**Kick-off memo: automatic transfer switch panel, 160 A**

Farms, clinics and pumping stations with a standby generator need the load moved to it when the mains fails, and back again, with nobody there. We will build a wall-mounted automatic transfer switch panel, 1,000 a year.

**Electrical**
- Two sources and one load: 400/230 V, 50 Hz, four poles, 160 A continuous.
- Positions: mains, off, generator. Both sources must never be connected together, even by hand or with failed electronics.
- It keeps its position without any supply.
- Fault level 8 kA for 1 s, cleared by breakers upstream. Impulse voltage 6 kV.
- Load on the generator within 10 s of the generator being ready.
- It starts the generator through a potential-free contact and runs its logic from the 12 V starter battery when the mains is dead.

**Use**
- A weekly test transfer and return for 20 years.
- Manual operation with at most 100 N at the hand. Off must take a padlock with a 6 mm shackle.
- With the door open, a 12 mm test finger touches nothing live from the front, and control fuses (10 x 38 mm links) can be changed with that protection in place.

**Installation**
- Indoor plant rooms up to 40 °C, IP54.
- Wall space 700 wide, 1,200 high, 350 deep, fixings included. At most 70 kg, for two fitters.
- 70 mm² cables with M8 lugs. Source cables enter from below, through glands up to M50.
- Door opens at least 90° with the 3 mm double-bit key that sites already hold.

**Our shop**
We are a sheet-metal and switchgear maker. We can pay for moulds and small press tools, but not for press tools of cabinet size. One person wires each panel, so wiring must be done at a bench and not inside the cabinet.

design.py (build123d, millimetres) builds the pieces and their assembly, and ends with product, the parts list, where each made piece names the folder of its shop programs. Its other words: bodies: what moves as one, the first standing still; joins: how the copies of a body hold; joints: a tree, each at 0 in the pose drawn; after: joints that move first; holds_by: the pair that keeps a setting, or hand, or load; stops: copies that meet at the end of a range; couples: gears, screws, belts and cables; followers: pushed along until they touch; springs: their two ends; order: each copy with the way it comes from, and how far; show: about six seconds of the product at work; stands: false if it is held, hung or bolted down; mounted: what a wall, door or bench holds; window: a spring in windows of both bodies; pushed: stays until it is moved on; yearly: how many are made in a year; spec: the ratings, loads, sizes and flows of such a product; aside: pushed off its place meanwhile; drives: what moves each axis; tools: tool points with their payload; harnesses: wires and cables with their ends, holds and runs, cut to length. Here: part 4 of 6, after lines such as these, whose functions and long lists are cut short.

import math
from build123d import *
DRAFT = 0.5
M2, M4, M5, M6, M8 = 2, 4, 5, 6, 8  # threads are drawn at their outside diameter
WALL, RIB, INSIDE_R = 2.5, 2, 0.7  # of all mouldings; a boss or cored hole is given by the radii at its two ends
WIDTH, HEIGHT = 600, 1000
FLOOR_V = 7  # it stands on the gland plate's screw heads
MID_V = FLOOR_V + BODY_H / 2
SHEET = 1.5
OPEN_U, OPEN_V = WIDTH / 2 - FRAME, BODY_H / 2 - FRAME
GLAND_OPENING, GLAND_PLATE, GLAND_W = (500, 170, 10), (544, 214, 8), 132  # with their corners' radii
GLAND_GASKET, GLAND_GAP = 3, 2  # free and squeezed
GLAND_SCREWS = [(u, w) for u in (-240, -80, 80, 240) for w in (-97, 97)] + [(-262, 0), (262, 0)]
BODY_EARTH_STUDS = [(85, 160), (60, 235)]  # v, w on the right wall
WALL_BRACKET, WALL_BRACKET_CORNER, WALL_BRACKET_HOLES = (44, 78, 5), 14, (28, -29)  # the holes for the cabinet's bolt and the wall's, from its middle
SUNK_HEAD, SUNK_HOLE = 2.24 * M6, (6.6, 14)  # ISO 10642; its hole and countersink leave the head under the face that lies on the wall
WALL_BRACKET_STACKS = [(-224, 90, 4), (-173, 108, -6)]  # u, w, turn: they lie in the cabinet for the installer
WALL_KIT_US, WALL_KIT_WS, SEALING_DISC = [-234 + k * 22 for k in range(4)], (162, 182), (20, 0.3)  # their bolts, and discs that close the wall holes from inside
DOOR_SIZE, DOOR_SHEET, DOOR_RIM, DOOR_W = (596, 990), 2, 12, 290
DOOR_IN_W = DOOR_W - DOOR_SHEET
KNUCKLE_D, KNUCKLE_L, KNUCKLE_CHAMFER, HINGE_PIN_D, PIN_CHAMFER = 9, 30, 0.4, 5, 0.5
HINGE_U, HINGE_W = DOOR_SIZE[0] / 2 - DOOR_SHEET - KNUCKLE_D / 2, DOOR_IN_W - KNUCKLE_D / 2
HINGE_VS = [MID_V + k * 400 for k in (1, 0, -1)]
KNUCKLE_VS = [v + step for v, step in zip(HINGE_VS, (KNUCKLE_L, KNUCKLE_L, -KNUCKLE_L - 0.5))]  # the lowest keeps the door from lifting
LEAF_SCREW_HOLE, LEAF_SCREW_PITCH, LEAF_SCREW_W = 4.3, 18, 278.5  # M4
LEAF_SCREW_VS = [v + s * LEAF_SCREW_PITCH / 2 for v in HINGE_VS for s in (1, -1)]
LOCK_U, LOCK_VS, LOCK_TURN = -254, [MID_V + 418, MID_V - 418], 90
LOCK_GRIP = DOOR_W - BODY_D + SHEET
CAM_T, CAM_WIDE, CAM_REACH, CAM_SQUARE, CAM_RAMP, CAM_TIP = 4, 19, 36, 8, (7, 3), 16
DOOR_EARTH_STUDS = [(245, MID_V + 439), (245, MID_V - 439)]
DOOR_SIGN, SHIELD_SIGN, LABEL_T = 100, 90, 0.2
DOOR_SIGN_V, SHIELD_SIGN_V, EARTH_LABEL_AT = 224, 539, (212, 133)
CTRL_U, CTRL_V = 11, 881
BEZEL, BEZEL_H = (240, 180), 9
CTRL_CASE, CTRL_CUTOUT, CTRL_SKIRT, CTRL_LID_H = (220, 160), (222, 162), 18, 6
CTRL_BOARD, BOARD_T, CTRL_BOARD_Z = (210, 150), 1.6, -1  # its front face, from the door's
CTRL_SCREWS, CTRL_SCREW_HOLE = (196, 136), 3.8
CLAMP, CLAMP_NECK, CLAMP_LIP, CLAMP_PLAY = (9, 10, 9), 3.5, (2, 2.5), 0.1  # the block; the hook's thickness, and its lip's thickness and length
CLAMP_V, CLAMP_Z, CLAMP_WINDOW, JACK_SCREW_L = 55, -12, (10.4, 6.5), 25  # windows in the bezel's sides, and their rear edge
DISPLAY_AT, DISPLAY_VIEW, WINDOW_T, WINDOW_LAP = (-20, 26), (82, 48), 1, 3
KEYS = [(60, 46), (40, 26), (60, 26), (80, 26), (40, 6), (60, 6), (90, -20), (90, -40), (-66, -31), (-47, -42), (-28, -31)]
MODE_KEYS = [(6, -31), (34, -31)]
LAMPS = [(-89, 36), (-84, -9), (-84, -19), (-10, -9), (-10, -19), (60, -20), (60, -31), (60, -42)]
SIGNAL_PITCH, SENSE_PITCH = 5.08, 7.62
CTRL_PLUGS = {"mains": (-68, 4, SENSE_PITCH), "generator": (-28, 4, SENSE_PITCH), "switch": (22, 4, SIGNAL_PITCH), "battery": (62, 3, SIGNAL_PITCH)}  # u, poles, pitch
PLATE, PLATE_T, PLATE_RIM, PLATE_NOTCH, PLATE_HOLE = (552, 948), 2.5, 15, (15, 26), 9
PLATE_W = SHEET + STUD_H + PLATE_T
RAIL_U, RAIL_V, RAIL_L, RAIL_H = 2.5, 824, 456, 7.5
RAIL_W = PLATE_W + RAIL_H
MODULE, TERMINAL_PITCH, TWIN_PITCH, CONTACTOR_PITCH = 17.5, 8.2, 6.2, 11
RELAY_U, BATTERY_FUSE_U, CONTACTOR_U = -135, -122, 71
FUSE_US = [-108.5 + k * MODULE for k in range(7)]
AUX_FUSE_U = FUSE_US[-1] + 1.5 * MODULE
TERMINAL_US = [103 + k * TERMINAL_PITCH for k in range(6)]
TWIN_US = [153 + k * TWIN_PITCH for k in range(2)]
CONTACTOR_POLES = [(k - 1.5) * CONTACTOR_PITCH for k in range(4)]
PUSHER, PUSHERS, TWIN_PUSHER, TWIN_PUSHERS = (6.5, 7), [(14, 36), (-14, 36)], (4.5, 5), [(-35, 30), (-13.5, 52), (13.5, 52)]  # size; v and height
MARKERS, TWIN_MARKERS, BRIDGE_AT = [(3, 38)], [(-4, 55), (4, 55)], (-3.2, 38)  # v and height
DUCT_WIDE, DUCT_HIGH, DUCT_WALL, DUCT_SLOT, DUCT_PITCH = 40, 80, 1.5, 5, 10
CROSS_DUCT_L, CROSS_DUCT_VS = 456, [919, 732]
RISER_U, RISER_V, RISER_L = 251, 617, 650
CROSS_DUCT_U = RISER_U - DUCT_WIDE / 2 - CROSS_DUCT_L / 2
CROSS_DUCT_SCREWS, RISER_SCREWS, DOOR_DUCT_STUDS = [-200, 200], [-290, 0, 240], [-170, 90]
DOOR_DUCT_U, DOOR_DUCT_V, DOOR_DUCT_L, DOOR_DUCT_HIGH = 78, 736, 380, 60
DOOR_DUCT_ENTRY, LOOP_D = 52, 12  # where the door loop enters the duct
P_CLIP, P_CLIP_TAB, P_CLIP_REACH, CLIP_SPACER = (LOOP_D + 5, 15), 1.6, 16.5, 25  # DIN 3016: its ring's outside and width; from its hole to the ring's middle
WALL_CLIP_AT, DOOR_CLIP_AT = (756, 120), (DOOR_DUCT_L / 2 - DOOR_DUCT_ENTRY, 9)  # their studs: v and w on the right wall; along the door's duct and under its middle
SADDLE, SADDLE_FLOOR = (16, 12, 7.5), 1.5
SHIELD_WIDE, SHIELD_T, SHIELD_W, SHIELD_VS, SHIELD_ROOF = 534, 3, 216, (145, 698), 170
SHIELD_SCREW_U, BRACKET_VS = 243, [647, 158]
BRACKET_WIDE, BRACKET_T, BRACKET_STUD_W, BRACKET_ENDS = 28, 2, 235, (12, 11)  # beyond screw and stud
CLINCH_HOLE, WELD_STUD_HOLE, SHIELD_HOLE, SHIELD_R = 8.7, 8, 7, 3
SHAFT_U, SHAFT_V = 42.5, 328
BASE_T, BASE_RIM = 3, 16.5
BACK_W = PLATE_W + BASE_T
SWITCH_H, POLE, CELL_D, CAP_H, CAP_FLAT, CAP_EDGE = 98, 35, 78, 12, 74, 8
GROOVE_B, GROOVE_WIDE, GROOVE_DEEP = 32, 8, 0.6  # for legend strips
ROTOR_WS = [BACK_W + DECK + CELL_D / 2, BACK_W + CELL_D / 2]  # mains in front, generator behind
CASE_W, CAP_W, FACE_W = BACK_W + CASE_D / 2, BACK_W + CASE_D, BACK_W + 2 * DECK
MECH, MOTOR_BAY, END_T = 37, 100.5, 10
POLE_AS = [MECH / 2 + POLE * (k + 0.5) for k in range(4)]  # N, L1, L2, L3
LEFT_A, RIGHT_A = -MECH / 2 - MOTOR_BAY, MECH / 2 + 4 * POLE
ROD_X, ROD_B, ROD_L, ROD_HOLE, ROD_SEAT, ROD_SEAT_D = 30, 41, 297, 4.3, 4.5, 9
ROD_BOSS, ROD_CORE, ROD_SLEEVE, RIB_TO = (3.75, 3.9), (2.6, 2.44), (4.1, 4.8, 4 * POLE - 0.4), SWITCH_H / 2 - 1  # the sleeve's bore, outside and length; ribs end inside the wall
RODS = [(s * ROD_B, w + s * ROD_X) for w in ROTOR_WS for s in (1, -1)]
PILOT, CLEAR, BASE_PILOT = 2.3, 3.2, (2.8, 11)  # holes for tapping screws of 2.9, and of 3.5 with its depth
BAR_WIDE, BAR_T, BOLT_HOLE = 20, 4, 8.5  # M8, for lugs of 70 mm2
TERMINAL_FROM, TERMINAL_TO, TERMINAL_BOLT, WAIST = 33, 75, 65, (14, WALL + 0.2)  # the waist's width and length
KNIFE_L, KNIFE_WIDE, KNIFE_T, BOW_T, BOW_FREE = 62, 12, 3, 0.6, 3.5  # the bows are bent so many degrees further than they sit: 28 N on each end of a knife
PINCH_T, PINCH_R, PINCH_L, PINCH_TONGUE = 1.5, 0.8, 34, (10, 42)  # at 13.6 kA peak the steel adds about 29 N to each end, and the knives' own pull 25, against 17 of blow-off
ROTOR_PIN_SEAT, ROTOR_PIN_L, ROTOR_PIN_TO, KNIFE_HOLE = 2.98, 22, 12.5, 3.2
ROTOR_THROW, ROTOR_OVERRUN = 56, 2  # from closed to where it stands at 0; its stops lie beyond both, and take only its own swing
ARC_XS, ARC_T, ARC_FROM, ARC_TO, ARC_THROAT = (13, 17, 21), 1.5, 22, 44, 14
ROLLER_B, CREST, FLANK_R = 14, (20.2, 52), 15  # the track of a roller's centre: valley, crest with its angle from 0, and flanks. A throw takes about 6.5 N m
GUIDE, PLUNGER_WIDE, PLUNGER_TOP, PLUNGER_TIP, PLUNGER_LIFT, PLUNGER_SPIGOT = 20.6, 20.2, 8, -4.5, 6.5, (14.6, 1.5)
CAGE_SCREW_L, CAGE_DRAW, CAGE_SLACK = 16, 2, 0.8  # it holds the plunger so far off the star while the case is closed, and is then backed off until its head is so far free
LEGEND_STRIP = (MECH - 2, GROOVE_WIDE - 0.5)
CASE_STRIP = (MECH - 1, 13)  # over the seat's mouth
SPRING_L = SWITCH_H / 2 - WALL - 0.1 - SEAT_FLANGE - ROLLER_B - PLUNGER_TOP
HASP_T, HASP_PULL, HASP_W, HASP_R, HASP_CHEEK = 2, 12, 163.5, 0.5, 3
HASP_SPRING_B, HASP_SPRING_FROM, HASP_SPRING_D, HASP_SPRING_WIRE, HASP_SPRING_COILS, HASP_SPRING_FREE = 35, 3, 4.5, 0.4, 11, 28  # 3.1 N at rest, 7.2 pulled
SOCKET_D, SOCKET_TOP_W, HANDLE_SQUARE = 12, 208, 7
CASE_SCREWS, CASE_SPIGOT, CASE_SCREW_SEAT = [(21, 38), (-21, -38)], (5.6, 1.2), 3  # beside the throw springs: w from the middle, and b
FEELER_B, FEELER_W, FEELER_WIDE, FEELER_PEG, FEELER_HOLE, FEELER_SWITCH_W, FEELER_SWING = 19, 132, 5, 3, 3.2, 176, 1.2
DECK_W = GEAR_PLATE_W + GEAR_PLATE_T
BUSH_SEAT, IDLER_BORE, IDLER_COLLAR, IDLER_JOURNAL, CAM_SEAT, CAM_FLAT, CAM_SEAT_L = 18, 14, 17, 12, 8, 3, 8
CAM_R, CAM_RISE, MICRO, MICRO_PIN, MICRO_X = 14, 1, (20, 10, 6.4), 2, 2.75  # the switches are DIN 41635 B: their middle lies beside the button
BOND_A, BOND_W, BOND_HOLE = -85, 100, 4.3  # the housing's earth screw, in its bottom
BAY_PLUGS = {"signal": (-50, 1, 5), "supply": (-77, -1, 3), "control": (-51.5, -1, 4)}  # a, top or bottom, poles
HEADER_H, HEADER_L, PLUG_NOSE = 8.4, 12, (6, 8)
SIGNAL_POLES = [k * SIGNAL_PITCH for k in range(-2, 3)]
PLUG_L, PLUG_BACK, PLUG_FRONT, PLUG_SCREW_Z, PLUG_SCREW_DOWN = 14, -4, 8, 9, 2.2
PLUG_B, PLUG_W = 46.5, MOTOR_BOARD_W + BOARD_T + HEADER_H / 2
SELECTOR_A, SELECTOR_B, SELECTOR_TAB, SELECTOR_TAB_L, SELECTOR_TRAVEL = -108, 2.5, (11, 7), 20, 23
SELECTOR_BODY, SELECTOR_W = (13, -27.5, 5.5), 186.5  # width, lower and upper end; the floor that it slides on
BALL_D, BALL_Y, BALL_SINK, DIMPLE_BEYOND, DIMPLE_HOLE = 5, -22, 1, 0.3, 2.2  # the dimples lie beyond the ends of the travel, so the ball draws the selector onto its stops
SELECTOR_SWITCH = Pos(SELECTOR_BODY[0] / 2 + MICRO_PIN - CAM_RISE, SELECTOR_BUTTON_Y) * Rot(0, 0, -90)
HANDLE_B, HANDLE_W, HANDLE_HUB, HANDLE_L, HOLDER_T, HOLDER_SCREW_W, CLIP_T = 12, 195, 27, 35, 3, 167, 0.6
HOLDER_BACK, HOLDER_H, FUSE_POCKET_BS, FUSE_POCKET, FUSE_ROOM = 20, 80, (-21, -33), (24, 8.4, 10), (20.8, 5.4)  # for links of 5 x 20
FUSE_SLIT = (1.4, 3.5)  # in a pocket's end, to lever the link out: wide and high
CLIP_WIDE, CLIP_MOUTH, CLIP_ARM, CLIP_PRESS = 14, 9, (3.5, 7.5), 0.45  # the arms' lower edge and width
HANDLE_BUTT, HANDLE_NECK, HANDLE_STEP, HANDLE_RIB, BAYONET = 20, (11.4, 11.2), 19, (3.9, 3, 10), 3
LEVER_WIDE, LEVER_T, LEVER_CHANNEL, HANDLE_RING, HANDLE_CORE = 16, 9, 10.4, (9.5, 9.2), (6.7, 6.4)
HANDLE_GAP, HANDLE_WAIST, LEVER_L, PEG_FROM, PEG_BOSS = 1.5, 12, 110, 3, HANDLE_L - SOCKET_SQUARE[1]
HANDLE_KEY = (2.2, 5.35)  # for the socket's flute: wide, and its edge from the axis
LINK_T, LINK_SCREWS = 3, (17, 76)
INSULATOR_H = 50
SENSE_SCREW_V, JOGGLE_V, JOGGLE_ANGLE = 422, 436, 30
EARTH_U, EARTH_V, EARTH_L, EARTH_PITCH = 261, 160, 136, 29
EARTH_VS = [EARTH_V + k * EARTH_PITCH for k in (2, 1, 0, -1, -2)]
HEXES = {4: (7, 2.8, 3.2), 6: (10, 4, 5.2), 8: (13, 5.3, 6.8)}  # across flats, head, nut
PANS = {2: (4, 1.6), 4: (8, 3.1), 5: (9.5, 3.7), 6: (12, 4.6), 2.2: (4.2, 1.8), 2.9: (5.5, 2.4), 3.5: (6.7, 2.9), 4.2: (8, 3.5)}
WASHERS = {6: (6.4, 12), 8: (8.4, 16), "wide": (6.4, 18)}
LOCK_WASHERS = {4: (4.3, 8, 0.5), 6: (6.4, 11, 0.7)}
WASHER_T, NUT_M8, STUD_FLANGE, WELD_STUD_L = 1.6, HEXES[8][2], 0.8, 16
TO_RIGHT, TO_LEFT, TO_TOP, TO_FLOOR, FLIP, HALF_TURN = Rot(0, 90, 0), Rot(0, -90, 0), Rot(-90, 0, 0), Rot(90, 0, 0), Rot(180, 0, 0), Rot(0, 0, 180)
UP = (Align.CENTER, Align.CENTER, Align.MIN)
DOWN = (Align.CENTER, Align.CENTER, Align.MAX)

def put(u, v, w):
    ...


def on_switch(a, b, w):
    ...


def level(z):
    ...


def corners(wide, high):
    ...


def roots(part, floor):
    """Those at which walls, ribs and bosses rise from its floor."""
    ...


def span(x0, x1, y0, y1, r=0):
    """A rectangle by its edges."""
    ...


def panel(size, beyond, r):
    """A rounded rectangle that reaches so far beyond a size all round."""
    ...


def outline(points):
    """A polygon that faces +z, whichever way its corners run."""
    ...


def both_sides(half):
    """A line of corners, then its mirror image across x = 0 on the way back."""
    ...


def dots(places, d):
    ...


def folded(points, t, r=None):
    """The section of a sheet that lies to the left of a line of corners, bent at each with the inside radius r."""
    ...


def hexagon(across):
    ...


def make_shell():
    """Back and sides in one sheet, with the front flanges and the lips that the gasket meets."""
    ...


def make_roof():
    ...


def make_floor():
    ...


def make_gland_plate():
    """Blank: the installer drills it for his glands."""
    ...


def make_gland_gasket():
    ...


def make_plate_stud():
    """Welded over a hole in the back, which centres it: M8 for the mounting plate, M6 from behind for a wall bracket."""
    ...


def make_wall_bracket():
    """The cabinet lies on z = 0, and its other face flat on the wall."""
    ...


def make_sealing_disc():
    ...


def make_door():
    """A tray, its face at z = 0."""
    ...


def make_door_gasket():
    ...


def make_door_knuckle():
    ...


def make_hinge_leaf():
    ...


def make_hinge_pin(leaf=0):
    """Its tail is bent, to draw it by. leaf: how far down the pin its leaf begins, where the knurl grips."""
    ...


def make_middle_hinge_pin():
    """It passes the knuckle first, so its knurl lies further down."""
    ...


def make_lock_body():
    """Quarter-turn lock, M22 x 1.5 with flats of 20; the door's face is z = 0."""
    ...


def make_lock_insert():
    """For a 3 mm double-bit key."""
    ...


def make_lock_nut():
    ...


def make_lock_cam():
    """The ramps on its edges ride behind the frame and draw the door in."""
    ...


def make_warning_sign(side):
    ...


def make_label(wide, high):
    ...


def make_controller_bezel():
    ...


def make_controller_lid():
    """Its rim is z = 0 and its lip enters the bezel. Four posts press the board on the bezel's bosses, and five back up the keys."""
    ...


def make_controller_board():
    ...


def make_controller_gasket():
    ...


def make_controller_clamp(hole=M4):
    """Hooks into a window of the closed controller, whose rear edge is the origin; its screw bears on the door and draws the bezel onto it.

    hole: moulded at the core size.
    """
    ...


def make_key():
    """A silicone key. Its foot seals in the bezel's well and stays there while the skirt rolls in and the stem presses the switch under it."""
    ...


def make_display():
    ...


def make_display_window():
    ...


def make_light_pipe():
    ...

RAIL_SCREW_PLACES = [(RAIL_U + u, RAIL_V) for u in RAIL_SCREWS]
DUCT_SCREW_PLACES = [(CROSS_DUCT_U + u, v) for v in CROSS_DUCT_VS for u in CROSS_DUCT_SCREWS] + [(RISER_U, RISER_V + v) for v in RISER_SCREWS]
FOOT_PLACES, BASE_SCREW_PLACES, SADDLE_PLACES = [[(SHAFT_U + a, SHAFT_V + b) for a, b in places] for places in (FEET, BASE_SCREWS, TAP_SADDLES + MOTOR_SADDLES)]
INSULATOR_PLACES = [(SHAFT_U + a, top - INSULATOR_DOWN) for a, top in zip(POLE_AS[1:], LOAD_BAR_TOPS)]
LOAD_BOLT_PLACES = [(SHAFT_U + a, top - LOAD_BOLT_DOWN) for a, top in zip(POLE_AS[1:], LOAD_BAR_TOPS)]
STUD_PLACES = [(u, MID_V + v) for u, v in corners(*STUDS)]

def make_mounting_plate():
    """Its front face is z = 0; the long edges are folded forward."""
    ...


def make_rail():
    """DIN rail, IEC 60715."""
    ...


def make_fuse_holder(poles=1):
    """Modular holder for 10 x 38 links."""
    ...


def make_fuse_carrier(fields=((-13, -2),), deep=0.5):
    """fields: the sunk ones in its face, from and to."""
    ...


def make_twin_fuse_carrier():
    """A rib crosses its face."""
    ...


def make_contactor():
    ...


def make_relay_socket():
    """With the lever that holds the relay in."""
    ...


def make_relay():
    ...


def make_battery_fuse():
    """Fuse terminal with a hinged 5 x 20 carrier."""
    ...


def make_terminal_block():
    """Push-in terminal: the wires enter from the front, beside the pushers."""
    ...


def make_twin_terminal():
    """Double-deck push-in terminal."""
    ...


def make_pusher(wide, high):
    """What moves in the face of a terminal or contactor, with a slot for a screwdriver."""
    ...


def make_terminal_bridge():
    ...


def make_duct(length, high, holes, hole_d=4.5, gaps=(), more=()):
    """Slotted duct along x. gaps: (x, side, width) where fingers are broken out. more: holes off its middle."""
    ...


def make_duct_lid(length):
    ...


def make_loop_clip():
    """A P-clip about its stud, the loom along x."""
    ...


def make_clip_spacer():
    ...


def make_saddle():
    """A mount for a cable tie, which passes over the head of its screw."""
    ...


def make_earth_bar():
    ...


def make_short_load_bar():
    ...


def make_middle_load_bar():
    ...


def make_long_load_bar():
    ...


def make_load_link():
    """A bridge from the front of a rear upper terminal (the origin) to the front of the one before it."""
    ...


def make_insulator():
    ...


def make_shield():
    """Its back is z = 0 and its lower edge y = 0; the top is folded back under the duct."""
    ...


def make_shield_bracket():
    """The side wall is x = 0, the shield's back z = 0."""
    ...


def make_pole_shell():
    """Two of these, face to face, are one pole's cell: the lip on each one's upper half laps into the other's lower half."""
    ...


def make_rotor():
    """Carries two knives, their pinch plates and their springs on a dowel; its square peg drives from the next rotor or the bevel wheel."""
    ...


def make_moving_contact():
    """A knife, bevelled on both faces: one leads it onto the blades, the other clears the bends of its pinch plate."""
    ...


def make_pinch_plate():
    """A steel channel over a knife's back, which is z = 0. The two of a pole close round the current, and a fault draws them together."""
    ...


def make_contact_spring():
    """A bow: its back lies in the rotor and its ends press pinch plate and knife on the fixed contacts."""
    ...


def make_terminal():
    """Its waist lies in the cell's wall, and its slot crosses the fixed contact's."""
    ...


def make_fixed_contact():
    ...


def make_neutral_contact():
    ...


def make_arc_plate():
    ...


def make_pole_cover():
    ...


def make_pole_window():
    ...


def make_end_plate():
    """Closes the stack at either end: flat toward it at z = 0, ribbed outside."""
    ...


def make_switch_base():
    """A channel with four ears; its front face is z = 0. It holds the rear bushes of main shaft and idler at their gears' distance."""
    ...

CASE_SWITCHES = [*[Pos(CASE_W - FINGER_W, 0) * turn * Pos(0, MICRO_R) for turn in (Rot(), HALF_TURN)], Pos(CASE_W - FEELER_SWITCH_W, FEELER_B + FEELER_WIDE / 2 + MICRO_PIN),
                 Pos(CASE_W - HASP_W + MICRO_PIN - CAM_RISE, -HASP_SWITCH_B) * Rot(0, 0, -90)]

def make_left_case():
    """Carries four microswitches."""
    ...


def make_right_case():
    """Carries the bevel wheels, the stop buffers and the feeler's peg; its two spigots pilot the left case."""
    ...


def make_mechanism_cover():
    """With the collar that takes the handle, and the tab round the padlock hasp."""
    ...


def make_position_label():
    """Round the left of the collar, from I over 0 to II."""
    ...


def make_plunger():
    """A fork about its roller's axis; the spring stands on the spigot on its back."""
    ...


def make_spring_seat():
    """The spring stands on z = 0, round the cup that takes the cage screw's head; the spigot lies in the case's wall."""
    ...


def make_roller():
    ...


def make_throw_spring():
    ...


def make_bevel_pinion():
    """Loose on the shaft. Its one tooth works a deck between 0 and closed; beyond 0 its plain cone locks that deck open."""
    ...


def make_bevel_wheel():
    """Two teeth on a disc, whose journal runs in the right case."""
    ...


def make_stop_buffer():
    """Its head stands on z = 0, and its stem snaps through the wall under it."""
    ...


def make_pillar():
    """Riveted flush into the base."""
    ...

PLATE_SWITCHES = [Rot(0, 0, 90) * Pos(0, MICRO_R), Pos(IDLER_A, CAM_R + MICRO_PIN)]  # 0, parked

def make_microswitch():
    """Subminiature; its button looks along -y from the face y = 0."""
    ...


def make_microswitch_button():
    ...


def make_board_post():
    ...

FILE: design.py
def make_signal_header():
    """The board's half of a pluggable terminal; its mouth is z = 0."""
    wide = len(SIGNAL_POLES) * SIGNAL_PITCH
    with BuildPart() as p:
        Box(wide + 2, HEADER_H, HEADER_L, align=DOWN)
        Box(wide, *PLUG_NOSE, align=DOWN, mode=Mode.SUBTRACT)
    return p.part


def make_signal_plug():
    """Left empty for the installer. Each pole has a wire entry, a screw and a slot for a test probe."""
    wide = len(SIGNAL_POLES) * SIGNAL_PITCH
    with BuildPart() as p:
        Box(wide, *PLUG_NOSE, align=DOWN)
        extrude(span(-wide / 2, wide / 2, PLUG_BACK, PLUG_FRONT), PLUG_L)
        with Locations(*[(x, -0.5, PLUG_L) for x in SIGNAL_POLES]):
            Box(3, 3.4, 7, align=DOWN, mode=Mode.SUBTRACT)
        with Locations(*[Pos(x, PLUG_FRONT, PLUG_SCREW_Z) * TO_TOP for x in SIGNAL_POLES]):
            CounterBoreHole(1.25, 2, PLUG_SCREW_DOWN, PLUG_SCREW_DOWN + 5)
        with Locations(*[(x, PLUG_FRONT, PLUG_L - 1.6) for x in SIGNAL_POLES]):
            Box(2, 2, 1, mode=Mode.SUBTRACT)
    return p.part


def make_plug_screw():
    with BuildPart() as p:
        Cylinder(1.25, 4.5, align=DOWN)
        Cylinder(1.85, 1.8, align=UP)
        with Locations((0, 0, 1.8)):
            Box(4, 0.6, 0.8, align=DOWN, mode=Mode.SUBTRACT)
    return p.part


def fuse_slits():
    """Cored through the holder's plate."""
    front, (wide, high) = HANDLE_W - HOLDER_SCREW_W, FUSE_SLIT
    with BuildPart() as p:
        for b in FUSE_POCKET_BS:
            extrude(span(front - WALL, front + 0.1, b - wide / 2, b + wide / 2), HOLDER_T + high, taper=1)
    return p.part


def make_handle_holder():
    """On the left end plate, x toward the front from its screws, with two pockets for spare fuses."""
    front, (long, wide, high) = HANDLE_W - HOLDER_SCREW_W, FUSE_POCKET
    with BuildPart() as p:
        extrude(span(-HOLDER_BACK, front + 1, -HOLDER_H / 2, HOLDER_H / 2, 3), HOLDER_T)
        for b in FUSE_POCKET_BS:
            extrude(level(HOLDER_T) * span(front - long, front, b - wide / 2, b + wide / 2), high, taper=1)
            extrude(Pos(front - long / 2, b, HOLDER_T + high) * panel(FUSE_ROOM, 0, 1), -high, taper=1, mode=Mode.SUBTRACT)
        fillet(roots(p.part, HOLDER_T), INSIDE_R)
        add(fuse_slits(), mode=Mode.SUBTRACT)
        extrude(dots([(0, HANDLE_B), (0, -HANDLE_B)], CLEAR), HOLDER_T, mode=Mode.SUBTRACT)
    return p.part


def make_handle_clip():
    """A channel whose lips take the handle's lever, and two spring arms that reach forward and close over the hub's ribs."""
    grip, ahead, lips = HANDLE_HUB / 2 - CLIP_PRESS, HANDLE_W - HOLDER_SCREW_W, HANDLE_GAP + HANDLE_WAIST + 0.5 + CLIP_T
    arm = [(0, grip), (ahead + 2, grip), (ahead + 6, grip - 1), (ahead + 11, grip + 1.5)]
    channel = both_sides([(-CLIP_MOUTH / 2, lips), (-grip - CLIP_T, lips), (-grip - CLIP_T, 0)])
    with BuildPart() as p:
        extrude(level(CLIP_ARM[0]) * folded(arm, CLIP_T, 4 * CLIP_T), CLIP_ARM[1])
        mirror(about=Plane.XZ)
        extrude(Plane.YZ * folded(channel, CLIP_T, 4 * CLIP_T), CLIP_WIDE / 2, both=True)
        Hole(CLEAR / 2)
    return p.part


def bayonet_slot():
    with BuildPart() as p:
        with BuildSketch(Plane.YZ.offset(HANDLE_SQUARE)):
            add(span(-2 * BAYONET, -BAYONET, HANDLE_L - 2 * BAYONET, HANDLE_L + 1))
            add(span(-2 * BAYONET, BAYONET, HANDLE_L - 2 * BAYONET, HANDLE_L - BAYONET))
        extrude(amount=HANDLE_HUB / 2)
    return p.part


def handle_hollows():
    """The ring round the peg's boss, but for the rib that lets the handle on one way only; and the channel along the lever."""
    (mouth, bottom), (root, top), (key, edge) = HANDLE_RING, HANDLE_CORE, HANDLE_KEY
    ring = [(0, HANDLE_L), (mouth, HANDLE_L), (bottom, 7), (bottom - 1, WALL), (root, WALL), (top, PEG_BOSS), (0, PEG_BOSS)]
    with BuildPart() as p:
        revolve(Plane.XZ * outline(ring), Axis.Z)
        extrude(level(HANDLE_L) * span(-edge, -mouth - 1, -key / 2, key / 2), WALL - HANDLE_L, taper=-DRAFT, mode=Mode.SUBTRACT)
        with BuildSketch(level(HANDLE_STEP + 1)) as s:
            add(span(3 - LEVER_L, -mouth, -LEVER_CHANNEL / 2, LEVER_CHANNEL / 2))
            Circle(HANDLE_NECK[0] + 0.2, mode=Mode.SUBTRACT)
            fillet(s.vertices(), 1)
        extrude(amount=HANDLE_WAIST - LEVER_T + 2 - HANDLE_STEP, taper=1)
    return p.part


def handle_body():
    r, waist, (deep, wide, long) = HANDLE_HUB / 2, level(HANDLE_WAIST), HANDLE_RIB
    side = [(0, 0), (HANDLE_BUTT / 2, 0), (r, HANDLE_WAIST), (r - 0.1, HANDLE_STEP), (HANDLE_NECK[0], HANDLE_STEP + 0.5), (HANDLE_NECK[1], HANDLE_L), (0, HANDLE_L)]
    with BuildPart() as p:
        revolve(Plane.XZ * outline(side), Axis.Z)
        with BuildSketch(waist):
            with PolarLocations(r - deep / 2 - 0.1, 4):
                Rectangle(deep, wide)
        extrude(amount=-long, taper=DRAFT)
        extrude(waist * span(-LEVER_L, -6, -LEVER_WIDE / 2, LEVER_WIDE / 2, 3), -LEVER_T, taper=1)
        add(handle_hollows(), mode=Mode.SUBTRACT)
        add(bayonet_slot(), mode=Mode.SUBTRACT)
    return p.part


def make_handle():
    """Moulded over its peg. The hub goes into the collar, tip first. The lever is"""
    with BuildPart() as p:
        add(handle_body())
        with Locations((0, 0, PEG_FROM)):
            add(make_handle_peg(), mode=Mode.SUBTRACT)
    return p.part


def make_handle_peg():
    with BuildPart() as p:
        Box(HANDLE_SQUARE, HANDLE_SQUARE, HANDLE_L - PEG_FROM, align=UP)
    return p.part


# ================================================================ Standard parts

def make_pan_screw(d, length):
    """ISO 7045, or with a tapping size its pointed kind."""
    head, high = PANS[d]
    point = 0.12 * d if d == int(d) else 0.8 * d
    with BuildPart() as p:
        revolve(Plane.XZ * outline([(0, -length), (max(d / 2 - point, 0.1 * d), -length), (d / 2, point - length), (d / 2, 0), (head / 2, 0), (head / 2, high), (0, high)]), Axis.Z)
        fillet(p.edges().filter_by(GeomType.CIRCLE).sort_by(Axis.Z)[-1], 0.55 * high)
        with BuildSketch(level(high)):
            Rectangle(0.5 * head, 0.12 * head)
            Rectangle(0.12 * head, 0.5 * head)
        extrude(amount=-0.6 * high, mode=Mode.SUBTRACT)
    return p.part


def hex_head(across, high):
    r = across / 2
    with BuildPart() as p:
        extrude(hexagon(across), high)
        revolve(Plane.XZ * outline([(0, 0), (1.2 * r, 0), (1.2 * r, high - 0.15 * r), (0.95 * r, high), (0, high)]), Axis.Z, mode=Mode.INTERSECT)
    return p.part


def make_bolt(d, length):
    with BuildPart() as p:
        Cylinder(d / 2, length, align=DOWN)
        chamfer(p.edges().sort_by(Axis.Z)[0], 0.6)
        add(hex_head(*HEXES[d][:2]))
    return p.part

def make_sunk_screw(length):
    """ISO 10642, M6; the top of its head is z = 0."""
    with BuildPart() as p:
        Cylinder(M6 / 2, length, align=DOWN)
        chamfer(p.edges().sort_by(Axis.Z)[0], 0.6)
        Cone(M6 / 2, SUNK_HEAD / 2, (SUNK_HEAD - M6) / 2, align=DOWN)
        extrude(hexagon(4), -2.6, mode=Mode.SUBTRACT)
    return p.part


def make_nut(d):
    with BuildPart() as p:
        add(hex_head(*HEXES[d][::2]))
        Hole(d / 2)
    return p.part


def make_washer(d):
    with BuildPart() as p:
        Cylinder(WASHERS[d][1] / 2, WASHER_T, align=UP)
        Hole(WASHERS[d][0] / 2)
    return p.part


def make_lock_washer(d):
    """DIN 6798 A, as its nut flattens it."""
    bore, outside, t = LOCK_WASHERS[d]
    with BuildPart() as p:
        with BuildSketch():
            Circle(outside / 2)
            Circle(bore / 2, mode=Mode.SUBTRACT)
            with PolarLocations(outside / 2, 12):
                Rectangle((outside - bore) / 2, t, mode=Mode.SUBTRACT)
        extrude(amount=t)
    return p.part


def make_e_clip(groove, outside, t, mouth):
    with BuildPart() as p:
        with BuildSketch():
            Circle(outside / 2)
            Circle(groove / 2, mode=Mode.SUBTRACT)
            Rectangle(outside, mouth, align=(Align.MIN, Align.CENTER), mode=Mode.SUBTRACT)
        extrude(amount=t)
    return p.part


def make_pin(d, length, align=UP):
    """A dowel, or pointing down a threaded rod or set screw."""
    with BuildPart() as p:
        Cylinder(d / 2, length, align=align)
        chamfer(p.edges().filter_by(GeomType.CIRCLE), 0.1 * d)
    return p.part


def make_weld_stud():
    with BuildPart() as p:
        Cylinder(M6 / 2, WELD_STUD_L, align=UP)
        chamfer(p.edges().sort_by(Axis.Z)[-1], 0.6)
        Cylinder(3.75, STUD_FLANGE, align=UP)
    return p.part


def make_clinch_nut():
    with BuildPart() as p:
        Cylinder(5.5, 4, align=UP)
        Cylinder(CLINCH_HOLE / 2, 0.9, align=DOWN)
        Hole(3)
    return p.part


def make_blanking_plug(hole):
    with BuildPart() as p:
        Cylinder(hole / 2 + 1.35, 1.5, align=UP)
        fillet(p.edges().sort_by(Axis.Z)[-1], 1)
        Cylinder(hole / 2, SHEET, align=DOWN)
        with Locations((0, 0, -SHEET)):  # its barb
            Cone(hole / 2 - 0.55, hole / 2 + 0.3, 2.5, align=DOWN)
    return p.part


def make_bush(bore, outside, length, flange=0):
    """From z = 0 down, with its flange above."""
    with BuildPart() as p:
        Cylinder(outside / 2, length, align=DOWN)
        if flange:
            Cylinder(outside / 2 + flange, flange, align=UP)
        Hole(bore / 2)
    return p.part


# ================================================================ Places

POLES = [on_switch(a, 0, w) * TO_LEFT for w in ROTOR_WS for a in POLE_AS]
ROTORS = [pole * Rot(0, 0, -ROTOR_THROW) for pole in POLES]
POLE_ENDS = [pole * turn for pole in POLES for turn in (Rot(), HALF_TURN)]  # upper, lower
NEUTRAL_ENDS, PHASE_ENDS = POLE_ENDS[:2] + POLE_ENDS[8:10], POLE_ENDS[2:8] + POLE_ENDS[10:]
PLUNGERS = [on_switch(0, 0, CASE_W) * turn * Pos(0, ROLLER_B) for turn in (Rot(), HALF_TURN)]
SPRING_SEATS = [place * Pos(0, PLUNGER_TOP + SPRING_L) * TO_FLOOR for place in PLUNGERS]
HASP_SPRING = on_switch(0, -HASP_SPRING_B, HASP_W + HASP_SPRING_FROM)
SELECTOR = on_switch(SELECTOR_A, SELECTOR_B, SELECTOR_W)
DETENT = SELECTOR * Pos(0, BALL_Y)
FEELER = on_switch(0, FEELER_B, FEELER_W)
IN_CASE = [on_switch(-MICRO[2] / 2, 0, CASE_W) * TO_RIGHT * place for place in CASE_SWITCHES]
IN_BAY = [*[on_switch(0, 0, DECK_W) * place for place in PLATE_SWITCHES], SELECTOR * SELECTOR_SWITCH]
MICROSWITCHES = IN_CASE[:2] + IN_BAY + IN_CASE[2:]  # I, II, 0, parked, automatic, handle, hasp
PRESSED = [0, 0, CAM_RISE, CAM_RISE, 0, 0, CAM_RISE]
SHOULDER = on_switch(0, (SWITCH_H + CAP_FLAT) / 4, CAP_W + (CAP_H + CAP_EDGE) / 2) * Rot(-math.degrees(math.atan2(CAP_H - CAP_EDGE, (SWITCH_H - CAP_FLAT) / 2)), 0, 0)
BOND = on_switch(BOND_A, -SWITCH_H / 2, BOND_W) * TO_FLOOR
HOLDER = on_switch(LEFT_A - END_T, 0, HOLDER_SCREW_W) * TO_LEFT
HANDLE = HOLDER * Pos(HANDLE_W - HOLDER_SCREW_W, HANDLE_B, HOLDER_T + HANDLE_GAP)
CONTROLLER = put(CTRL_U, CTRL_V, DOOR_W)
CLAMPS = [CONTROLLER * Pos(u, v, CLAMP_Z) * Rot(0, 0, 180 * (u < 0)) for u, v in corners(CTRL_CASE[0], 2 * CLAMP_V)]
SIGNAL_PLUG = on_switch(BAY_PLUGS["signal"][0], PLUG_B, PLUG_W) * HALF_TURN * TO_FLOOR
LOCKS = [put(LOCK_U, v, DOOR_W) for v in LOCK_VS]
HINGE_PINS = [put(HINGE_U, v, HINGE_W) * Rot(0, 10, 0) * turn for v, turn in (
    (HINGE_VS[0] - KNUCKLE_L / 2, TO_FLOOR), (KNUCKLE_VS[1] + KNUCKLE_L / 2, TO_TOP), (HINGE_VS[2] + KNUCKLE_L / 2, TO_TOP))]
BRACKETS = [put(s * (WIDTH / 2 - SHEET), v, SHIELD_W) * Rot(0, 0, 180 * (s < 0)) for s in (1, -1) for v in BRACKET_VS]
SHIELD_SCREWS = [put(s * SHIELD_SCREW_U, v, SHIELD_W) for s in (1, -1) for v in BRACKET_VS]

# Weld studs for the shield brackets and the door duct, each with what lies under its washer; then those for earthing, on body and door
NUTTED_STUDS = ([(bracket * Pos(0, 0, BRACKET_STUD_W - SHIELD_W) * TO_LEFT, BRACKET_T) for bracket in BRACKETS]
                + [(put(DOOR_DUCT_U + u, DOOR_DUCT_V, DOOR_IN_W) * FLIP, DUCT_WALL) for u in DOOR_DUCT_STUDS])
SPARE_STUDS, STRAP_STUDS = [[put(WIDTH / 2 - SHEET, *body) * TO_LEFT, put(*door, DOOR_IN_W) * FLIP] for body, door in zip(BODY_EARTH_STUDS, DOOR_EARTH_STUDS)]

# The door loop hangs in two clips on studs of their own: one on the wall, one on a spacer in the door's duct
CLIP_STUDS = [put(WIDTH / 2 - SHEET, *WALL_CLIP_AT) * TO_LEFT, put(DOOR_DUCT_U, DOOR_DUCT_V, DOOR_IN_W) * FLIP * Pos(DOOR_CLIP_AT)]
LOOP_CLIPS = [stud * Pos(0, 0, z) for stud, z in zip(CLIP_STUDS, (STUD_FLANGE, DUCT_WALL + WASHER_T + CLIP_SPACER))]

# M8 joints, bolted from behind: the place under the head, and the grip. Upper and lower terminals, load bars, earth bar
BOLTED = ([(on_switch(a, TERMINAL_BOLT, ROTOR_WS[0] - BAR_T / 2), BAR_T + LINK_T) for a in POLE_AS]
          + [(on_switch(a, TERMINAL_BOLT, ROTOR_WS[1] - BAR_T / 2 - bar), bar + BAR_T + LINK_T) for a, bar in zip(POLE_AS, (0, BAR_T, BAR_T, BAR_T))]
          + [(on_switch(a, -TERMINAL_BOLT, w - BAR_T / 2), BAR_T) for w in ROTOR_WS for a in POLE_AS]
          + [(put(u, v, PLATE_W + INSULATOR_H), BAR_T) for u, v in LOAD_BOLT_PLACES]
          + [(put(EARTH_U, v, PLATE_W + NUT_M8), BAR_T) for v in EARTH_VS[1:4]])
EARTH_POSTS = [(put(EARTH_U, v, PLATE_W - PLATE_T), PLATE_T + NUT_M8 + BAR_T) for v in EARTH_VS[::4]]
SENSE_SCREWS = [on_switch(POLE_AS[0], TERMINAL_TO + 2 * LINK_T, ROTOR_WS[1] + BAR_T / 2 + LINK_SCREWS[1]) * TO_TOP,
                put(SHAFT_U + POLE_AS[3], SENSE_SCREW_V, ROTOR_WS[1] - BAR_T / 2)]

if __name__ == "__main__":
    plate_stud, weld_stud, wall_bracket, knuckle, leaf, hinge_pin = make_plate_stud(), make_weld_stud(), make_wall_bracket(), make_door_knuckle(), make_hinge_leaf(), make_hinge_pin()
    blanking_plug, key, light_pipe, clamp = make_blanking_plug(LEAF_SCREW_HOLE), make_key(), make_light_pipe(), make_controller_clamp()
    lock_body, lock_insert, lock_nut, lock_cam, cam_screw = make_lock_body(), make_lock_insert(), make_lock_nut(), make_lock_cam(), make_bolt(6, 10)
    fuse_holder, fuse_carrier, terminal_block, twin_terminal = make_fuse_holder(), make_fuse_carrier(), make_terminal_block(), make_twin_terminal()
    pusher, twin_pusher, marker, bridge = make_pusher(*PUSHER), make_pusher(*TWIN_PUSHER), make_label(5.5, 5.5), make_terminal_bridge()
    cross_duct, cross_lid = make_duct(CROSS_DUCT_L, DUCT_HIGH, CROSS_DUCT_SCREWS), make_duct_lid(CROSS_DUCT_L)
    riser = make_duct(RISER_L, DUCT_HIGH, RISER_SCREWS, gaps=[(v - RISER_V, 1, 34) for v in CROSS_DUCT_VS] + [(CROSS_DUCT_VS[1] - RISER_V + 10, -1, 54)])
    door_duct = make_duct(DOOR_DUCT_L, DOOR_DUCT_HIGH, DOOR_DUCT_STUDS, WELD_STUD_HOLE, [(DOOR_DUCT_L / 2, 1, 2 * DOOR_DUCT_ENTRY)] + [(CTRL_U + u - DOOR_DUCT_U, -1, 14) for u, _, _ in CTRL_PLUGS.values()], [DOOR_CLIP_AT])
    bracket, clinch_nut, insulator, link = make_shield_bracket(), make_clinch_nut(), make_insulator(), make_load_link()
    pole_shell, pole_cover, pole_window, rotor, knife, knife_spring = make_pole_shell(), make_pole_cover(), make_pole_window(), make_rotor(), make_moving_contact(), make_contact_spring()
    terminal, fixed_contact, neutral_contact, arc_plate, end_plate = make_terminal(), make_fixed_contact(), make_neutral_contact(), make_arc_plate(), make_end_plate()
    bevel_pinion, bevel_wheel, plunger, roller, throw_spring = make_bevel_pinion(), make_bevel_wheel(), make_plunger(), make_roller(), make_throw_spring()
    pillar, board_post, microswitch, button, idler_bush = make_pillar(), make_board_post(), make_microswitch(), make_microswitch_button(), make_bush(IDLER_JOURNAL, BUSH_SEAT, BASE_T, 3)
    nut, washer = {d: make_nut(d) for d in HEXES}, {d: make_washer(d) for d in WASHERS}
    bolt = {length: make_bolt(8, length) for length in (12, 16, 25, 35)}
    screw = {size: make_pan_screw(*size) for size in ((2, 10), (4, 5), (4, 6), (4, 8), (4, 10), (4, 12), (4, JACK_SCREW_L), (5, 6), (5, 8), (5, 10), (6, 12),
                                                      (2.2, 13), (2.9, 9.5), (3.5, 13), (3.5, CAGE_SCREW_L), (3.5, 30), (4.2, 9.5))}
    pin = {size: make_pin(*size) for size in ((3, ROTOR_PIN_L), (4, 6), (4, 14), (4, 18), (4, 20))}
    plug_screw, tie_rod, rod_sleeve, lock_washer = make_plug_screw(), make_pin(4, ROD_L, DOWN), make_bush(*ROD_SLEEVE), make_lock_washer(6)
    loop_clip, saddle, bracket_bolt, sealing_disc = make_loop_clip(), make_saddle(), make_sunk_screw(12), make_sealing_disc()
    pinch_plate, spring_seat, stop_buffer, case_strip = make_pinch_plate(), make_spring_seat(), make_stop_buffer(), make_label(*CASE_STRIP)
    assembly = Compound(children=[
        put(0, MID_V, 0) * make_shell(),  # Shell-1
        put(0, HEIGHT, 0) * make_roof(),  # Roof-1
        put(0, FLOOR_V, 0) * HALF_TURN * make_floor(),  # Floor-1
        *[put(u, v, SHEET) * plate_stud for u, v in STUD_PLACES],  # Plate stud
        *[place * weld_stud for place in [place for place, _ in NUTTED_STUDS] + STRAP_STUDS + SPARE_STUDS + CLIP_STUDS],  # Weld stud
        *[place * Pos(0, 0, grip) * washer[6] for place, grip in NUTTED_STUDS],  # Stud washer
        *[place * Pos(0, 0, grip + WASHER_T) * nut[6] for place, grip in NUTTED_STUDS],  # Stud nut
        *[place * Pos(0, 0, STUD_FLANGE) * lock_washer for place in STRAP_STUDS],  # Lock washer
        *[place * Pos(0, 0, STUD_FLANGE + LOCK_WASHERS[6][2]) * nut[6] for place in STRAP_STUDS],  # Strap nut
        put(0, FLOOR_V, GLAND_W) * TO_FLOOR * make_gland_gasket(),  # Gland gasket-1
        put(0, FLOOR_V - GLAND_GAP, GLAND_W) * TO_FLOOR * make_gland_plate(),  # Gland plate-1
        *[put(u, FLOOR_V - GLAND_GAP - SHEET, GLAND_W + w) * TO_FLOOR * screw[4.2, 9.5] for u, w in GLAND_SCREWS],  # Gland screw
        *[put(u, FLOOR_V - GLAND_GAP + k * WALL_BRACKET[2], w) * TO_TOP * Rot(0, 0, turn) * wall_bracket for u, w, turn in WALL_BRACKET_STACKS for k in (0, 1)],  # Wall bracket
        *[put(u, FLOOR_V - GLAND_GAP, WALL_KIT_WS[0]) * TO_FLOOR * bracket_bolt for u in WALL_KIT_US],  # Bracket bolt
        *[put(u, FLOOR_V - GLAND_GAP, WALL_KIT_WS[1]) * TO_TOP * sealing_disc for u in WALL_KIT_US],  # Sealing disc
        *[put(HINGE_U, v, HINGE_W) * leaf for v in HINGE_VS],  # Hinge leaf
        *[put(OPEN_U, v, LEAF_SCREW_W) * TO_LEFT * screw[4, 5] for v in LEAF_SCREW_VS],  # Hinge screw
        *[put(-OPEN_U, v, LEAF_SCREW_W) * TO_RIGHT * blanking_plug for v in LEAF_SCREW_VS],  # Blanking plug
        *[place * hinge_pin for place in HINGE_PINS[::2]],  # Hinge pin
        HINGE_PINS[1] * make_middle_hinge_pin(),  # Middle hinge pin-1
        *[place * loop_clip for place in LOOP_CLIPS],  # Loop clip
        *[place * washer[6] for place in [clip * Pos(0, 0, P_CLIP_TAB) for clip in LOOP_CLIPS] + [CLIP_STUDS[1] * Pos(0, 0, DUCT_WALL)]],  # Clip washer
        LOOP_CLIPS[0] * Pos(0, 0, P_CLIP_TAB + WASHER_T) * nut[6],  # Clip nut-1
        LOOP_CLIPS[1] * FLIP * make_clip_spacer(),  # Clip spacer-1
        LOOP_CLIPS[1] * Pos(0, 0, P_CLIP_TAB + WASHER_T) * screw[6, 12],  # Clip screw-1

        put(0, MID_V, DOOR_W) * make_door(),  # Door-1
        put(0, MID_V, DOOR_IN_W) * make_door_gasket(),  # Door gasket-1
        *[put(HINGE_U, v, HINGE_W) * TO_TOP * knuckle for v in KNUCKLE_VS],  # Door knuckle
        *[place * lock_body for place in LOCKS],  # Lock body
        *[place * lock_insert for place in LOCKS],  # Lock insert
        *[place * Pos(0, 0, -DOOR_SHEET) * FLIP * lock_nut for place in LOCKS],  # Lock nut
        *[place * Pos(0, 0, -LOCK_GRIP) * lock_cam for place in LOCKS],  # Lock cam
        *[place * Pos(0, 0, -LOCK_GRIP - CAM_T) * FLIP * cam_screw for place in LOCKS],  # Cam screw
        put(CTRL_U, DOOR_SIGN_V, DOOR_W) * make_warning_sign(DOOR_SIGN),  # Warning sign-1
        put(DOOR_DUCT_U, DOOR_DUCT_V, DOOR_IN_W) * FLIP * door_duct,  # Door duct-1
        put(DOOR_DUCT_U, DOOR_DUCT_V, DOOR_IN_W - DOOR_DUCT_HIGH) * FLIP * make_duct_lid(DOOR_DUCT_L),  # Door duct lid-1

        CONTROLLER * make_controller_bezel(),  # Controller bezel-1
        CONTROLLER * make_controller_gasket(),  # Controller gasket-1
        CONTROLLER * Pos(0, 0, CTRL_BOARD_Z - BOARD_T) * make_controller_board(),  # Controller board-1
        CONTROLLER * Pos(0, 0, -CTRL_SKIRT) * make_controller_lid(),  # Controller lid-1
        CONTROLLER * Pos(*DISPLAY_AT, CTRL_BOARD_Z) * make_display(),  # Display-1
        CONTROLLER * Pos(*DISPLAY_AT, BEZEL_H) * make_display_window(),  # Display window-1
        *[CONTROLLER * Pos(u, v, CTRL_BOARD_Z) * key for u, v in KEYS],  # Key
        *[CONTROLLER * Pos(u, v, CTRL_BOARD_Z) * key for u, v in MODE_KEYS],  # Mode key
        *[CONTROLLER * Pos(u, v, BEZEL_H) * light_pipe for u, v in LAMPS],  # Light pipe
        *[CONTROLLER * Pos(u, v, -CTRL_SKIRT - CTRL_LID_H) * FLIP * screw[3.5, 30] for u, v in corners(*CTRL_SCREWS)],  # Controller screw
        *[place * clamp for place in CLAMPS],  # Controller clamp
        *[place * Pos(CLAMP[0] / 2, 0, -CLAMP_Z - DOOR_SHEET - JACK_SCREW_L) * FLIP * screw[4, JACK_SCREW_L] for place in CLAMPS],  # Jack screw

        put(0, MID_V, PLATE_W) * make_mounting_plate(),  # Mounting plate-1
        *[put(u, v, PLATE_W) * washer[8] for u, v in STUD_PLACES],  # Plate washer
        *[put(u, v, PLATE_W + WASHER_T) * nut[8] for u, v in STUD_PLACES],  # Plate nut
        put(RAIL_U, RAIL_V, PLATE_W) * make_rail(),  # Rail-1
        *[put(u, v, PLATE_W + 1) * screw[5, 6] for u, v in RAIL_SCREW_PLACES],  # Rail screw
        put(RELAY_U, RAIL_V, RAIL_W) * make_relay_socket(),  # Relay socket-1
        put(RELAY_U, RAIL_V, RAIL_W) * make_relay(),  # Start relay-1
        put(BATTERY_FUSE_U, RAIL_V, RAIL_W) * make_battery_fuse(),  # Battery fuse-1
        *[put(u, RAIL_V, RAIL_W) * fuse_holder for u in FUSE_US],  # Fuse holder
        *[put(u, RAIL_V, RAIL_W) * fuse_carrier for u in FUSE_US],  # Fuse carrier
        put(AUX_FUSE_U, RAIL_V, RAIL_W) * make_fuse_holder(2),  # Twin fuse holder-1
        *[put(AUX_FUSE_U + s * MODULE / 2, RAIL_V, RAIL_W) * make_twin_fuse_carrier() for s in (-1, 1)],  # Twin fuse carrier
        put(CONTACTOR_U, RAIL_V, RAIL_W) * make_contactor(),  # Contactor-1
        *[put(CONTACTOR_U + u, RAIL_V + 4.4, RAIL_W + 76) * pusher for u in CONTACTOR_POLES],  # Contactor carrier
        put(CONTACTOR_U + 10.5, RAIL_V - 14.5, RAIL_W + 76) * make_label(20, 7),  # Contactor marker-1
        *[put(u, RAIL_V, RAIL_W) * terminal_block for u in TERMINAL_US],  # Terminal block
        *[put(u, RAIL_V, RAIL_W) * twin_terminal for u in TWIN_US],  # Twin terminal
        *[put(u, RAIL_V + v, RAIL_W + z) * pusher for u in TERMINAL_US for v, z in PUSHERS],  # Terminal pusher
        *[put(u, RAIL_V + v, RAIL_W + z) * twin_pusher for u in TWIN_US for v, z in TWIN_PUSHERS],  # Twin pusher
        *[put(u, RAIL_V + v, RAIL_W + z) * marker for us, places in ((TERMINAL_US, MARKERS), (TWIN_US, TWIN_MARKERS)) for u in us for v, z in places],  # Terminal marker
        *[put(u + TERMINAL_PITCH / 2, RAIL_V, RAIL_W) * Pos(0, *BRIDGE_AT) * bridge for u in TERMINAL_US[:4:2]],  # Terminal bridge
        *[put(CROSS_DUCT_U, v, PLATE_W) * cross_duct for v in CROSS_DUCT_VS],  # Cross duct
        *[put(CROSS_DUCT_U, v, PLATE_W + DUCT_HIGH) * cross_lid for v in CROSS_DUCT_VS],  # Cross duct lid
        put(RISER_U, RISER_V, PLATE_W) * Rot(0, 0, 90) * riser,  # Riser duct-1
        put(RISER_U, RISER_V, PLATE_W + DUCT_HIGH) * Rot(0, 0, 90) * make_duct_lid(RISER_L),  # Riser duct lid-1
        *[put(u, v, PLATE_W + DUCT_WALL) * screw[4, 6] for u, v in DUCT_SCREW_PLACES],  # Duct screw
        *[put(u, v, PLATE_W) * saddle for u, v in SADDLE_PLACES],  # Saddle
        *[put(u, v, PLATE_W + SADDLE_FLOOR) * screw[4, 6] for u, v in SADDLE_PLACES],  # Saddle screw
        put(EARTH_U, EARTH_V, PLATE_W + NUT_M8) * make_earth_bar(),  # Earth bar-1
        put(*EARTH_LABEL_AT, PLATE_W) * make_label(52, 72),  # Earth label-1
        *[place * FLIP * bolt[35] for place, _ in EARTH_POSTS],  # Earth bolt
        *[place * Pos(0, 0, PLATE_T) * nut[8] for place, _ in EARTH_POSTS],  # Earth nut
        *[put(u, v, PLATE_W) * Rot(0, 0, 30) * insulator for u, v in INSULATOR_PLACES],  # Insulator
        *[put(u, v, PLATE_W - PLATE_T) * FLIP * bolt[12] for u, v in INSULATOR_PLACES],  # Insulator bolt
        *[put(u, v, PLATE_W + INSULATOR_H + BAR_T) * washer[8] for u, v in INSULATOR_PLACES],  # Bar washer
        *[put(u, v, PLATE_W + INSULATOR_H + BAR_T + WASHER_T) * bolt[16] for u, v in INSULATOR_PLACES],  # Bar bolt
        BOLTED[5][0] * make_short_load_bar(),  # Short load bar-1
        BOLTED[6][0] * make_middle_load_bar(),  # Middle load bar-1
        BOLTED[7][0] * make_long_load_bar(),  # Long load bar-1
        *[on_switch(a, TERMINAL_BOLT, ROTOR_WS[1] + BAR_T / 2) * link for a in POLE_AS],  # Load link
        *[place * FLIP * bolt[25] for place, _ in BOLTED],  # Terminal bolt
        *[place * Pos(0, 0, grip) * washer[8] for place, grip in BOLTED + EARTH_POSTS],  # Conical washer
        *[place * Pos(0, 0, grip + WASHER_T) * nut[8] for place, grip in BOLTED + EARTH_POSTS],  # Terminal nut
        SENSE_SCREWS[0] * Pos(0, 0, -LINK_T) * FLIP * screw[4, 10],  # Neutral screw-1
        SENSE_SCREWS[0] * nut[4],  # Neutral nut-1
        SENSE_SCREWS[1] * screw[4, 6],  # Lug screw-1
        *[place * bracket for place in BRACKETS],  # Shield bracket
        *[place * Pos(0, 0, -BRACKET_T) * FLIP * clinch_nut for place in SHIELD_SCREWS],  # Clinch nut
        put(0, SHIELD_VS[0], SHIELD_W) * make_shield(),  # Shield-1
        put(0, SHIELD_SIGN_V, SHIELD_W + SHIELD_T) * make_warning_sign(SHIELD_SIGN),  # Small warning sign-1
        *[place * Pos(0, 0, SHIELD_T) * washer["wide"] for place in SHIELD_SCREWS],  # Shield washer
        *[place * Pos(0, 0, SHIELD_T + WASHER_T) * screw[6, 12] for place in SHIELD_SCREWS],  # Shield screw

        on_switch(0, 0, BACK_W) * make_switch_base(),  # Switch base-1
        *[put(u, v, BACK_W) * screw[5, 8] for u, v in FOOT_PLACES],  # Foot screw
        *[put(u, v, PLATE_W) * FLIP * screw[3.5, 13] for u, v in BASE_SCREW_PLACES],  # Base screw
        on_switch(LEFT_A, 0, CASE_W) * TO_LEFT * end_plate,  # End plate-1
        on_switch(RIGHT_A, 0, CASE_W) * TO_LEFT * FLIP * end_plate,  # End plate-2

        *[on_switch((LEFT_A + RIGHT_A + ROD_L) / 2, b, w) * TO_RIGHT * tie_rod for b, w in RODS],  # Tie rod
        *[on_switch(RIGHT_A, b, w) * TO_RIGHT * rod_sleeve for b, w in RODS],  # Rod sleeve
        *[on_switch(a, b, w) * turn * nut[4] for a, turn in ((LEFT_A - ROD_SEAT, TO_LEFT), (RIGHT_A + ROD_SEAT, TO_RIGHT)) for b, w in RODS],  # Rod nut
        *[pole * turn * pole_shell for pole in POLES for turn in (Rot(), FLIP)],  # Pole shell
        *[pole * TO_RIGHT * Pos(0, 0, CELL_D / 2) * pole_cover for pole in POLES],  # Pole cover
        *[pole * TO_RIGHT * Pos(0, 0, CELL_D / 2 + CAP_H - WALL) * pole_window for pole in POLES],  # Pole window
        *[place * rotor for place in ROTORS],  # Rotor
        *[place * turn * Pos(0, 0, BAR_T / 2) * knife for place in ROTORS for turn in (Rot(), FLIP)],  # Moving contact
        *[place * turn * Pos(0, 0, BAR_T / 2 + KNIFE_T) * pinch_plate for place in ROTORS for turn in (Rot(), FLIP)],  # Pinch plate
        *[place * turn * Pos(0, 0, BAR_T / 2 + KNIFE_T + PINCH_T) * knife_spring for place in ROTORS for turn in (Rot(), FLIP)],  # Contact spring
        *[place * Pos(0, 0, -ROTOR_PIN_L / 2) * pin[3, ROTOR_PIN_L] for place in ROTORS],  # Rotor pin
        *[place * TO_RIGHT * terminal for place in POLE_ENDS],  # Terminal
        *[place * fixed_contact for place in PHASE_ENDS],  # Fixed contact
        *[place * neutral_contact for place in NEUTRAL_ENDS],  # Neutral contact
        *[place * Pos(x, 0, 0) * TO_RIGHT * arc_plate for place in POLE_ENDS for x in ARC_XS],  # Arc plate

        on_switch(0, 0, CASE_W) * TO_LEFT * make_left_case(),  # Left case-1
        on_switch(0, 0, CASE_W) * TO_LEFT * FLIP * make_right_case(),  # Right case-1
        *[on_switch(-CASE_SCREW_SEAT, b, CASE_W + x) * TO_LEFT * screw[2.9, 9.5] for x, b in CASE_SCREWS],  # Case screw
        on_switch(0, 0, CAP_W) * make_mechanism_cover(),  # Mechanism cover-1
        on_switch(0, 0, FACE_W) * make_position_label(),  # Position label-1
        on_switch(0, -GROOVE_B, FACE_W - GROOVE_DEEP) * make_label(*LEGEND_STRIP),  # Legend strip-1
